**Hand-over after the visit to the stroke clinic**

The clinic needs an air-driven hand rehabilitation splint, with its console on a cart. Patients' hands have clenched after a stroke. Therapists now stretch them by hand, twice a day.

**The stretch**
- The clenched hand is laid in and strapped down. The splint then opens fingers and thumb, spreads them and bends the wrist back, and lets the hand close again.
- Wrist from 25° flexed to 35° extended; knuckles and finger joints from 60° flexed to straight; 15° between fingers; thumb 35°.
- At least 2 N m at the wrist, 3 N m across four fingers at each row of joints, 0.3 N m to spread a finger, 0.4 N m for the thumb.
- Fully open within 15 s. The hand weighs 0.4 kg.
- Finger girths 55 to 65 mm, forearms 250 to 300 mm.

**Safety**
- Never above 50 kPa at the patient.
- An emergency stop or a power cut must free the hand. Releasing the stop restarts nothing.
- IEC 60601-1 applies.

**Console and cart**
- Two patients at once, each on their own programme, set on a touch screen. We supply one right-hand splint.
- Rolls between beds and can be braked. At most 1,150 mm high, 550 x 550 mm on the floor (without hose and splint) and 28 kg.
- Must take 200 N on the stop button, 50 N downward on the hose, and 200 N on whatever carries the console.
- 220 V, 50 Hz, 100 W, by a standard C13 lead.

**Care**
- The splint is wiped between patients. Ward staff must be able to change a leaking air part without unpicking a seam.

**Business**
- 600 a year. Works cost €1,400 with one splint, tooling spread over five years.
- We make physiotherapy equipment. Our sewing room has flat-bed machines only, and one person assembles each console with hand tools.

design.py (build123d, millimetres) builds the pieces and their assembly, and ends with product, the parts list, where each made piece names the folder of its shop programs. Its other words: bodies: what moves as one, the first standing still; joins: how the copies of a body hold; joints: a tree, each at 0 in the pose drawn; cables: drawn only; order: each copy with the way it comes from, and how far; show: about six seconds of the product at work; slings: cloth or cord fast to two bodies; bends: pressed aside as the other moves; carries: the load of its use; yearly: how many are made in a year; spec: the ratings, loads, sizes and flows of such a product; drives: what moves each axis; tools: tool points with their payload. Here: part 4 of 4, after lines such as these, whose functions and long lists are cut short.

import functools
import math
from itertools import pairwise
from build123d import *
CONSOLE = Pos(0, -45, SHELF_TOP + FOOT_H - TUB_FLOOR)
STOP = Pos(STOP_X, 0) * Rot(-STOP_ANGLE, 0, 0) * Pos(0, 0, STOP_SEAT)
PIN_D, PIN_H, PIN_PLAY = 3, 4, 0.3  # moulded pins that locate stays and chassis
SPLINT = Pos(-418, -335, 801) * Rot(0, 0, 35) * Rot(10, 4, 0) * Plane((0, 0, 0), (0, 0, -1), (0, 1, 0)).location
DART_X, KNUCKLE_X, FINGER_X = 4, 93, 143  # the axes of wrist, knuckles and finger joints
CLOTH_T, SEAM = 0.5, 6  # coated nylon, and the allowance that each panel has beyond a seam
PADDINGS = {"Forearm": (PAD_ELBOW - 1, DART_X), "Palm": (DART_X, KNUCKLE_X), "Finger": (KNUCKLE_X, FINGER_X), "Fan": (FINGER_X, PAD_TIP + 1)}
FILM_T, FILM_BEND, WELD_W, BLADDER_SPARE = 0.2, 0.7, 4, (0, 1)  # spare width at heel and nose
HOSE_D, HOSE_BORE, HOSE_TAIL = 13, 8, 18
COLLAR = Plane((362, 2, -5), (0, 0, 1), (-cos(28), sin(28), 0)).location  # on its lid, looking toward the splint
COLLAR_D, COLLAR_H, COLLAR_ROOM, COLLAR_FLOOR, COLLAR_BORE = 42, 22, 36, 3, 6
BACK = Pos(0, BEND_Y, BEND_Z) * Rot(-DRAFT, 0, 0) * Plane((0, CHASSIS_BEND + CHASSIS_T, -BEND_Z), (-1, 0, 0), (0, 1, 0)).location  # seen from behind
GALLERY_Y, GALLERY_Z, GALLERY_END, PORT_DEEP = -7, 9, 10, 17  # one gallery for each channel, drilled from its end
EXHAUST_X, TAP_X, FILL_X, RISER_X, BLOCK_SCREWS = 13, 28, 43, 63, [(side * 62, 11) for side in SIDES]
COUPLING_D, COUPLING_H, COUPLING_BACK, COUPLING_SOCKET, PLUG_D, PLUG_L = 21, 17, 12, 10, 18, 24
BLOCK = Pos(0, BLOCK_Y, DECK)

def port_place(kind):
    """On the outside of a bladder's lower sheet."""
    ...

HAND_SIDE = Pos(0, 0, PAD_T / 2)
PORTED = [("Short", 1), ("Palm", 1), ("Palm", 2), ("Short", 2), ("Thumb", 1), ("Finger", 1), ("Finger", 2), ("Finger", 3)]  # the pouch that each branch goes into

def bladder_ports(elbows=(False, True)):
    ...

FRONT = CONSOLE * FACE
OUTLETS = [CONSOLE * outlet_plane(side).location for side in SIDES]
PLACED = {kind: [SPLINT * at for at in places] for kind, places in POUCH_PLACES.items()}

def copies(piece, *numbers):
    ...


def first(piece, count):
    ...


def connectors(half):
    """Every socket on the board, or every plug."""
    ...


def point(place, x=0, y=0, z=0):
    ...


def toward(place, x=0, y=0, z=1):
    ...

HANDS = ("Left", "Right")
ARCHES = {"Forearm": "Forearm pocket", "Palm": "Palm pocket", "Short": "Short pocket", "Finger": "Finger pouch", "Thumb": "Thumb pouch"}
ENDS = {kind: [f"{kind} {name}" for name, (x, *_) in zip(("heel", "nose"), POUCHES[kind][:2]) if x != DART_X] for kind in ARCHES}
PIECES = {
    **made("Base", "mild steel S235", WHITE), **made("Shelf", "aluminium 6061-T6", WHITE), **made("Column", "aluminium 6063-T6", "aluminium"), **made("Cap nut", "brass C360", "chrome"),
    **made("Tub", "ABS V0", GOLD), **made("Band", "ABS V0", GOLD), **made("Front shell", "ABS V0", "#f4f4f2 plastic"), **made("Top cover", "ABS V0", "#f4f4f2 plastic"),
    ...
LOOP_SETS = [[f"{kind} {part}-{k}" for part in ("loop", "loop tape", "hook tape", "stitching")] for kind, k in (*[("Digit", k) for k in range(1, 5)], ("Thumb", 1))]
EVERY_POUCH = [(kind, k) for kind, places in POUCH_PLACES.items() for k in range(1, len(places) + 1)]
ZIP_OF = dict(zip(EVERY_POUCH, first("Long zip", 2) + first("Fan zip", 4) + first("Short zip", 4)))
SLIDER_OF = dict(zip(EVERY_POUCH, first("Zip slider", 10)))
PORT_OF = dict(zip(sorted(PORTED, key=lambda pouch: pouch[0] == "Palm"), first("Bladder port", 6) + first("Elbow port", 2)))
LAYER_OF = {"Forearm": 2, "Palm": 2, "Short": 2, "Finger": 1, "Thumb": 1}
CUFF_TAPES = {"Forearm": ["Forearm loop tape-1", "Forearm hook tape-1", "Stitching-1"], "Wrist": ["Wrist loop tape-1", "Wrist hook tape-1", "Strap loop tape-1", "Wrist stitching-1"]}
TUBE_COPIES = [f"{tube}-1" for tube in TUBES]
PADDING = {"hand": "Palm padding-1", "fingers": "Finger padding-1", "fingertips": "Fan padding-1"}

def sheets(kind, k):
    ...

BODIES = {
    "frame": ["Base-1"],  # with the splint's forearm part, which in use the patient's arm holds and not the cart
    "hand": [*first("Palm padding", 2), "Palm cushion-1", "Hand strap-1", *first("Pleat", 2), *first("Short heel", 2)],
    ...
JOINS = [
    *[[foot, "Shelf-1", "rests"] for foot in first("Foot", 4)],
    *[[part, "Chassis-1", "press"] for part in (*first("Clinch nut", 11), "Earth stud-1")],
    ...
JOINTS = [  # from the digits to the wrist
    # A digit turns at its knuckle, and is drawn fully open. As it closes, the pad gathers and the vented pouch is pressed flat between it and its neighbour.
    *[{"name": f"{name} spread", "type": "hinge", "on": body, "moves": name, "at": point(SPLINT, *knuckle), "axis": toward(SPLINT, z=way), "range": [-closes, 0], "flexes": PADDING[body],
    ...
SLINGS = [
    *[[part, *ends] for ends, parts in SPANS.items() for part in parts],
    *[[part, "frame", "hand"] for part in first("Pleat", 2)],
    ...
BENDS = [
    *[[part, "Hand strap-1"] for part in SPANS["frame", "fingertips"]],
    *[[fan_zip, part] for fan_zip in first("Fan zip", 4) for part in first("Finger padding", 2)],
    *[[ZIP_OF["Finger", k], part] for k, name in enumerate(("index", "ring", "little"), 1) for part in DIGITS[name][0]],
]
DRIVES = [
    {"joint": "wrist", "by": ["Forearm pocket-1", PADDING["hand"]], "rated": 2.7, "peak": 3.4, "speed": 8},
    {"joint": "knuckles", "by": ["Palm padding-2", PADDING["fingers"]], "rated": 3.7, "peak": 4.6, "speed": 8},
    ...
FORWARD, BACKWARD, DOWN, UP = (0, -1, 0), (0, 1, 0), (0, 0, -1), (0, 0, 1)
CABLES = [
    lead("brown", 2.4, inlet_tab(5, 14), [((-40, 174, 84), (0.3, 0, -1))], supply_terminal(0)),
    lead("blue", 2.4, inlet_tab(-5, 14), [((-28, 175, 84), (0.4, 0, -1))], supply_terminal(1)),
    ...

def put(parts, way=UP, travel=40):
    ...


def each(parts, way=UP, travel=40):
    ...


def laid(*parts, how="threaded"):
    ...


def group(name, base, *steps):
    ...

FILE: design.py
def move(place, x, y, z):
    return [round(v, 3) for v in (place * Pos(x, y, z)).position - place.position]


def sewn_pouch(kind, k):
    """The zip is set while the arch is flat. Heel and nose are sewn in next, lengthwise from one end."""
    at = PLACED[kind][k - 1]
    ends = each([f"{end}-{k}" for end in ENDS[kind]], toward(at, -1 if kind == "Forearm" else 1, 0, 0), 160)
    return group(f"{kind} pouch {k}", f"{ARCHES[kind]}-{k}", put([ZIP_OF[kind, k], SLIDER_OF[kind, k]], toward(at)), *ends)


def welded_bladder(kind, k):
    """The port is welded to the lower sheet before the two sheets are."""
    (lower, upper), at = sheets(kind, k), PLACED[kind][k - 1]
    port = at * port_place(kind)
    if kind == "Palm":
        steps = [{"put": [PORT_OF[kind, k]], "path": [move(port, 0, 0, 2 * FILM_T), move(port, 100, 0, 0)]}, put(upper, toward(at, 1, 0, 0), 420)]
    else:
        steps = [put(PORT_OF[kind, k], toward(port)), put(upper, toward(at, -1, 0, 1), 80)]
    return group(f"{kind} bladder {k}", lower, *steps)


OUT, IN, BEHIND = toward(FRONT), toward(FRONT, z=-1), toward(BACK)
ABOVE, BELOW = toward(SPLINT), toward(SPLINT, z=-1)
# Castor stems, base, shelf and buffer screws, and all screws under the chassis and on the board go in with thread locker.
# Hoses and tubes are pushed on their barbs ("threaded"), and cuffs, loops, tapes and bindings are laid round and sewn ("wound")
ORDER = [
    {"put": ["Base-1"]},
    *[put([f"Castor stem-{k}", *BODIES[f"castor {k}"], *BODIES[f"wheels {k}"]], DOWN) for k in range(1, 5)],
    put(first("Cap nut", 4)), put(first("Hose clip", 2)), put(first("Clip screw", 2)), put("Column-1"), put(first("Base screw", 3), DOWN), put("Shelf-1"), put(first("Shelf screw", 3)),
    group("valves", "Valve block-1", put(first("Small sealing ring", 2), BACKWARD), put(first("Sensor barb", 2), BACKWARD), put(first("Silencer", 2), BACKWARD),
          put(copies("Sealing ring", 1, 4), BACKWARD), put(first("Check valve", 2), BACKWARD), put(copies("Sealing ring", 2, 5)), put(first("Hose barb", 2)),
          *each(["Sealing ring-3", "Relief valve-1"], (-1, 0, 0)), *each(["Sealing ring-6", "Relief valve-2"], (1, 0, 0)), put(first("Valve seal", 8)),
          put(first("Fill valve", 2) + first("Exhaust valve", 2)), put(first("Valve screw", 8), UP, 60)),
    group("board", "Control board-1", put(first("Pressure sensor", 2) + connectors("socket"))),
    group("works", "Chassis-1", put(first("Clinch nut", 7), toward(BACK, z=-1)), put(copies("Clinch nut", 8, 9, 10, 11) + ["Earth stud-1"], DOWN), put("Toothed washer-1"), *each(first("Ring terminal", 2)), put("Earth nut-1"),
          *[put([f"Buffer-{k}", *copies("Buffer plate", 2 * k - 1, 2 * k)]) for k in range(1, 9)], put(first("Buffer screw", 8), DOWN),
          put(first("Pump cradle", 2), UP, 60), put(copies("M3 screw", 9, 10, 11, 12), UP, 70), put(copies("Bumper", 1, 3), (1, 0, 0), 20), put(copies("Bumper", 2, 4), (-1, 0, 0), 20),
          put(["Fan-1", "Fan rotor-1"], toward(BACK, z=-1)), put(first("Fan screw", 4), BEHIND), put(["Mains inlet-1", "Mains rocker-1"], BEHIND), put(first("Inlet screw", 2), BEHIND),
          put(["Supply-1", "Terminal cover-1"]), put(first("Supply washer", 4), DOWN), put(first("Supply screw", 4), DOWN), put(first("Standoff", 4), UP, 60), put(first("M3 screw", 4), DOWN),
          *[put([f"Pump-{k}", f"Pump motor-{k}"], UP, 60) for k in (1, 2)], put(first("Pump filter", 2), BACKWARD), put(copies("Buffer screw", *range(9, 17)), UP, 90),
          put("@valves"), put(first("Block screw", 2), DOWN), put("@board"), put(copies("M3 screw", 5, 6, 7, 8)),
          put(connectors("plug")), *laid(*[f"{hand} {tube}-1" for hand in HANDS for tube in ("pump hose", "sensor tube")]),
          *laid(*first("Hose tie", 4), how="tied")),
    group("front", "Front shell-1", put("Screen gasket-1", IN, 60), put(["Screen-1", "Screen board-1"], IN, 60), put(copies("Small screw", 4, 5, 6, 7), IN, 60),
          put(["Power button-1", "Power button cap-1"], OUT, 50), put("Power button nut-1", IN, 60),
          put(["Stop body-1", "Stop head-1"], toward(FRONT * STOP)), put("Stop nut-1", toward(FRONT * STOP, z=-1)), put("Stop contacts-1", toward(FRONT * STOP, z=-1)),
          put(first("Stay", 2), IN, 60), put(copies("Shell screw", 4, 5), IN, 60)),
    group("top", "Top cover-1", put("Band-1", UP, 60), put(first("Small screw", 3), DOWN, 60)),
    group("console", "Tub-1", {"put": ["@works"], "path": [[0, 0, PIN_H + 0.5], [0, -8, 0], [0, 0, 200]]}, put(first("Back screw", 5), BEHIND), put(copies("Shell screw", 6, 7, 8, 9), UP, 200),
          *[step for k, at in enumerate(OUTLETS, 1) for step in (put(f"Coupling-{k}", toward(at)), put(f"Coupling nut-{k}", toward(at, z=-1)))],
          *laid("Left outlet hose-1", "Right outlet hose-1"), *laid(*copies("Hose tie", 5, 6, 7, 8), how="tied"),
          put("@front", OUT, 150), put(first("Shell screw", 3), IN, 130),
          put("@top", UP, 80), put(first("Cover screw", 4), DOWN, 220), put(first("Foot", 4), DOWN), put(first("Foot screw", 4), DOWN)),
    put("@console"), put("Hose plug-1", toward(OUTLETS[0])),
    group("collar", "Collar lid-1", put(first("Nipple", 8), toward(SPLINT * COLLAR)), put("Collar-1", toward(SPLINT * COLLAR, z=-1))),
    *[welded_bladder(kind, k) for kind, k in PORTED],
    *[sewn_pouch(kind, k) for kind, k in EVERY_POUCH],
    *[group(f"long pocket {k}", f"Pleat-{k}", put(f"@Forearm pouch {k}", toward(SPLINT, -1, 0, 0)), put(f"@Palm pouch {k}", toward(SPLINT, 1, 0, 0))) for k in (1, 2)],
    # Each layer is finished by itself, so that no seam runs through a pocket of the other.
    group("underside", "Pad layer-2", *each([f"{kind} padding-2" for kind in PADDINGS], ABOVE), *each([f"@{pocket} {k}" for pocket in ("long pocket", "Short pouch") for k in (1, 2)], BELOW, 60)),
    group("hand side", "Pad layer-1", *each([f"{kind} padding-1" for kind in PADDINGS], BELOW), put("Palm cushion-1", ABOVE),
          *each([f"@{kind} pouch {k}" for kind, k in EVERY_POUCH if LAYER_OF[kind] == 1], ABOVE, 60), *laid(*[part for parts in LOOP_SETS for part in parts], how="wound"),
          put("Hand strap-1", ABOVE, 60), *laid(*[part for cuff, tapes in CUFF_TAPES.items() for part in (f"{cuff} cuff-1", f"{cuff} cuff binding-1", *tapes)], how="wound")),
    # Each bladder goes in, and comes out, rolled up through its zip.
    {"group": "splint", "steps": [{"put": ["@hand side"]}, {"put": ["@underside"], "path": [move(SPLINT, 0, 0, -CLOTH_T), move(SPLINT, 480, 0, 0)]},
                                  *laid("Pad binding-1", how="wound"), *laid(*[f"@{kind} bladder {k}" for kind, k in PORTED]), *laid(*TUBE_COPIES),
                                  put("@collar", toward(SPLINT * COLLAR, z=-1))]},
    put("@splint", BELOW, 100),
]

# From the left gallery to the plug; from the collar's tail into its room; from there to the mouth of a palm's bladder, and of a finger's.
AIR_WAYS = [
    (point(CONSOLE * BLOCK, -FILL_X, GALLERY_Y, GALLERY_Z), point(OUTLETS[0], z=COUPLING_H + PLUG_L - 2)),
    (point(SPLINT * COLLAR, z=2 - COLLAR_H - HOSE_TAIL), point(SPLINT * COLLAR, z=-12)),
    *[(point(SPLINT * COLLAR, z=-12), point(SPLINT * port, z=2)) for port in bladder_ports()[1::5]],
]
CURLED = {"wrist": -20, "knuckles": -30, "finger joints": -20, "index spread": -12, "ring spread": -12, "little spread": -24, "thumb spread": -25}
STRETCHED = {"wrist": 25, "knuckles": 0, "finger joints": 0, "index spread": 0, "ring spread": 0, "little spread": 0, "thumb spread": 0}

product = {
    "name": "Pneumatic hand rehabilitation device",
    "yearly": 600,
    "pieces": PIECES,
    "bodies": BODIES,
    "joins": JOINS,
    "joints": JOINTS,
    "slings": SLINGS,
    "bends": BENDS,
    "drives": DRIVES,
    "tools": [{"on": PADDING["fingertips"], "at": point(SPLINT * HAND_SIDE, FINGER_X + 5), "payload_kg": 0.4}],  # the patient's hand
    "cables": CABLES,
    "order": ORDER,
    "show": [{"move": CURLED, "seconds": 1.5}, {"move": {**STRETCHED, "wrist": 0}, "seconds": 1.5}, {"move": STRETCHED, "seconds": 1.2},
             {"light": True, "seconds": 0.8}, {"move": dict.fromkeys(CURLED, 0), "seconds": 1}],
    "carries": [{"on": ["Shelf-1"], "newtons": 200}],
    "spec": {
        "grams": 24500,
        "volts": 220, "watts": 100,
        "flows": [{"of": "air", "bar": 0.4, "in": start, "out": end, "bore": 2} for start, end in AIR_WAYS],
        "loads": [{"on": "Stop head-1", "newtons": 200, "way": toward(FRONT * STOP, z=-1)}, {"on": "Hose plug-1", "newtons": 50, "way": list(DOWN)}, {"in": "Valve block-1", "bar": 1}],
    },
}
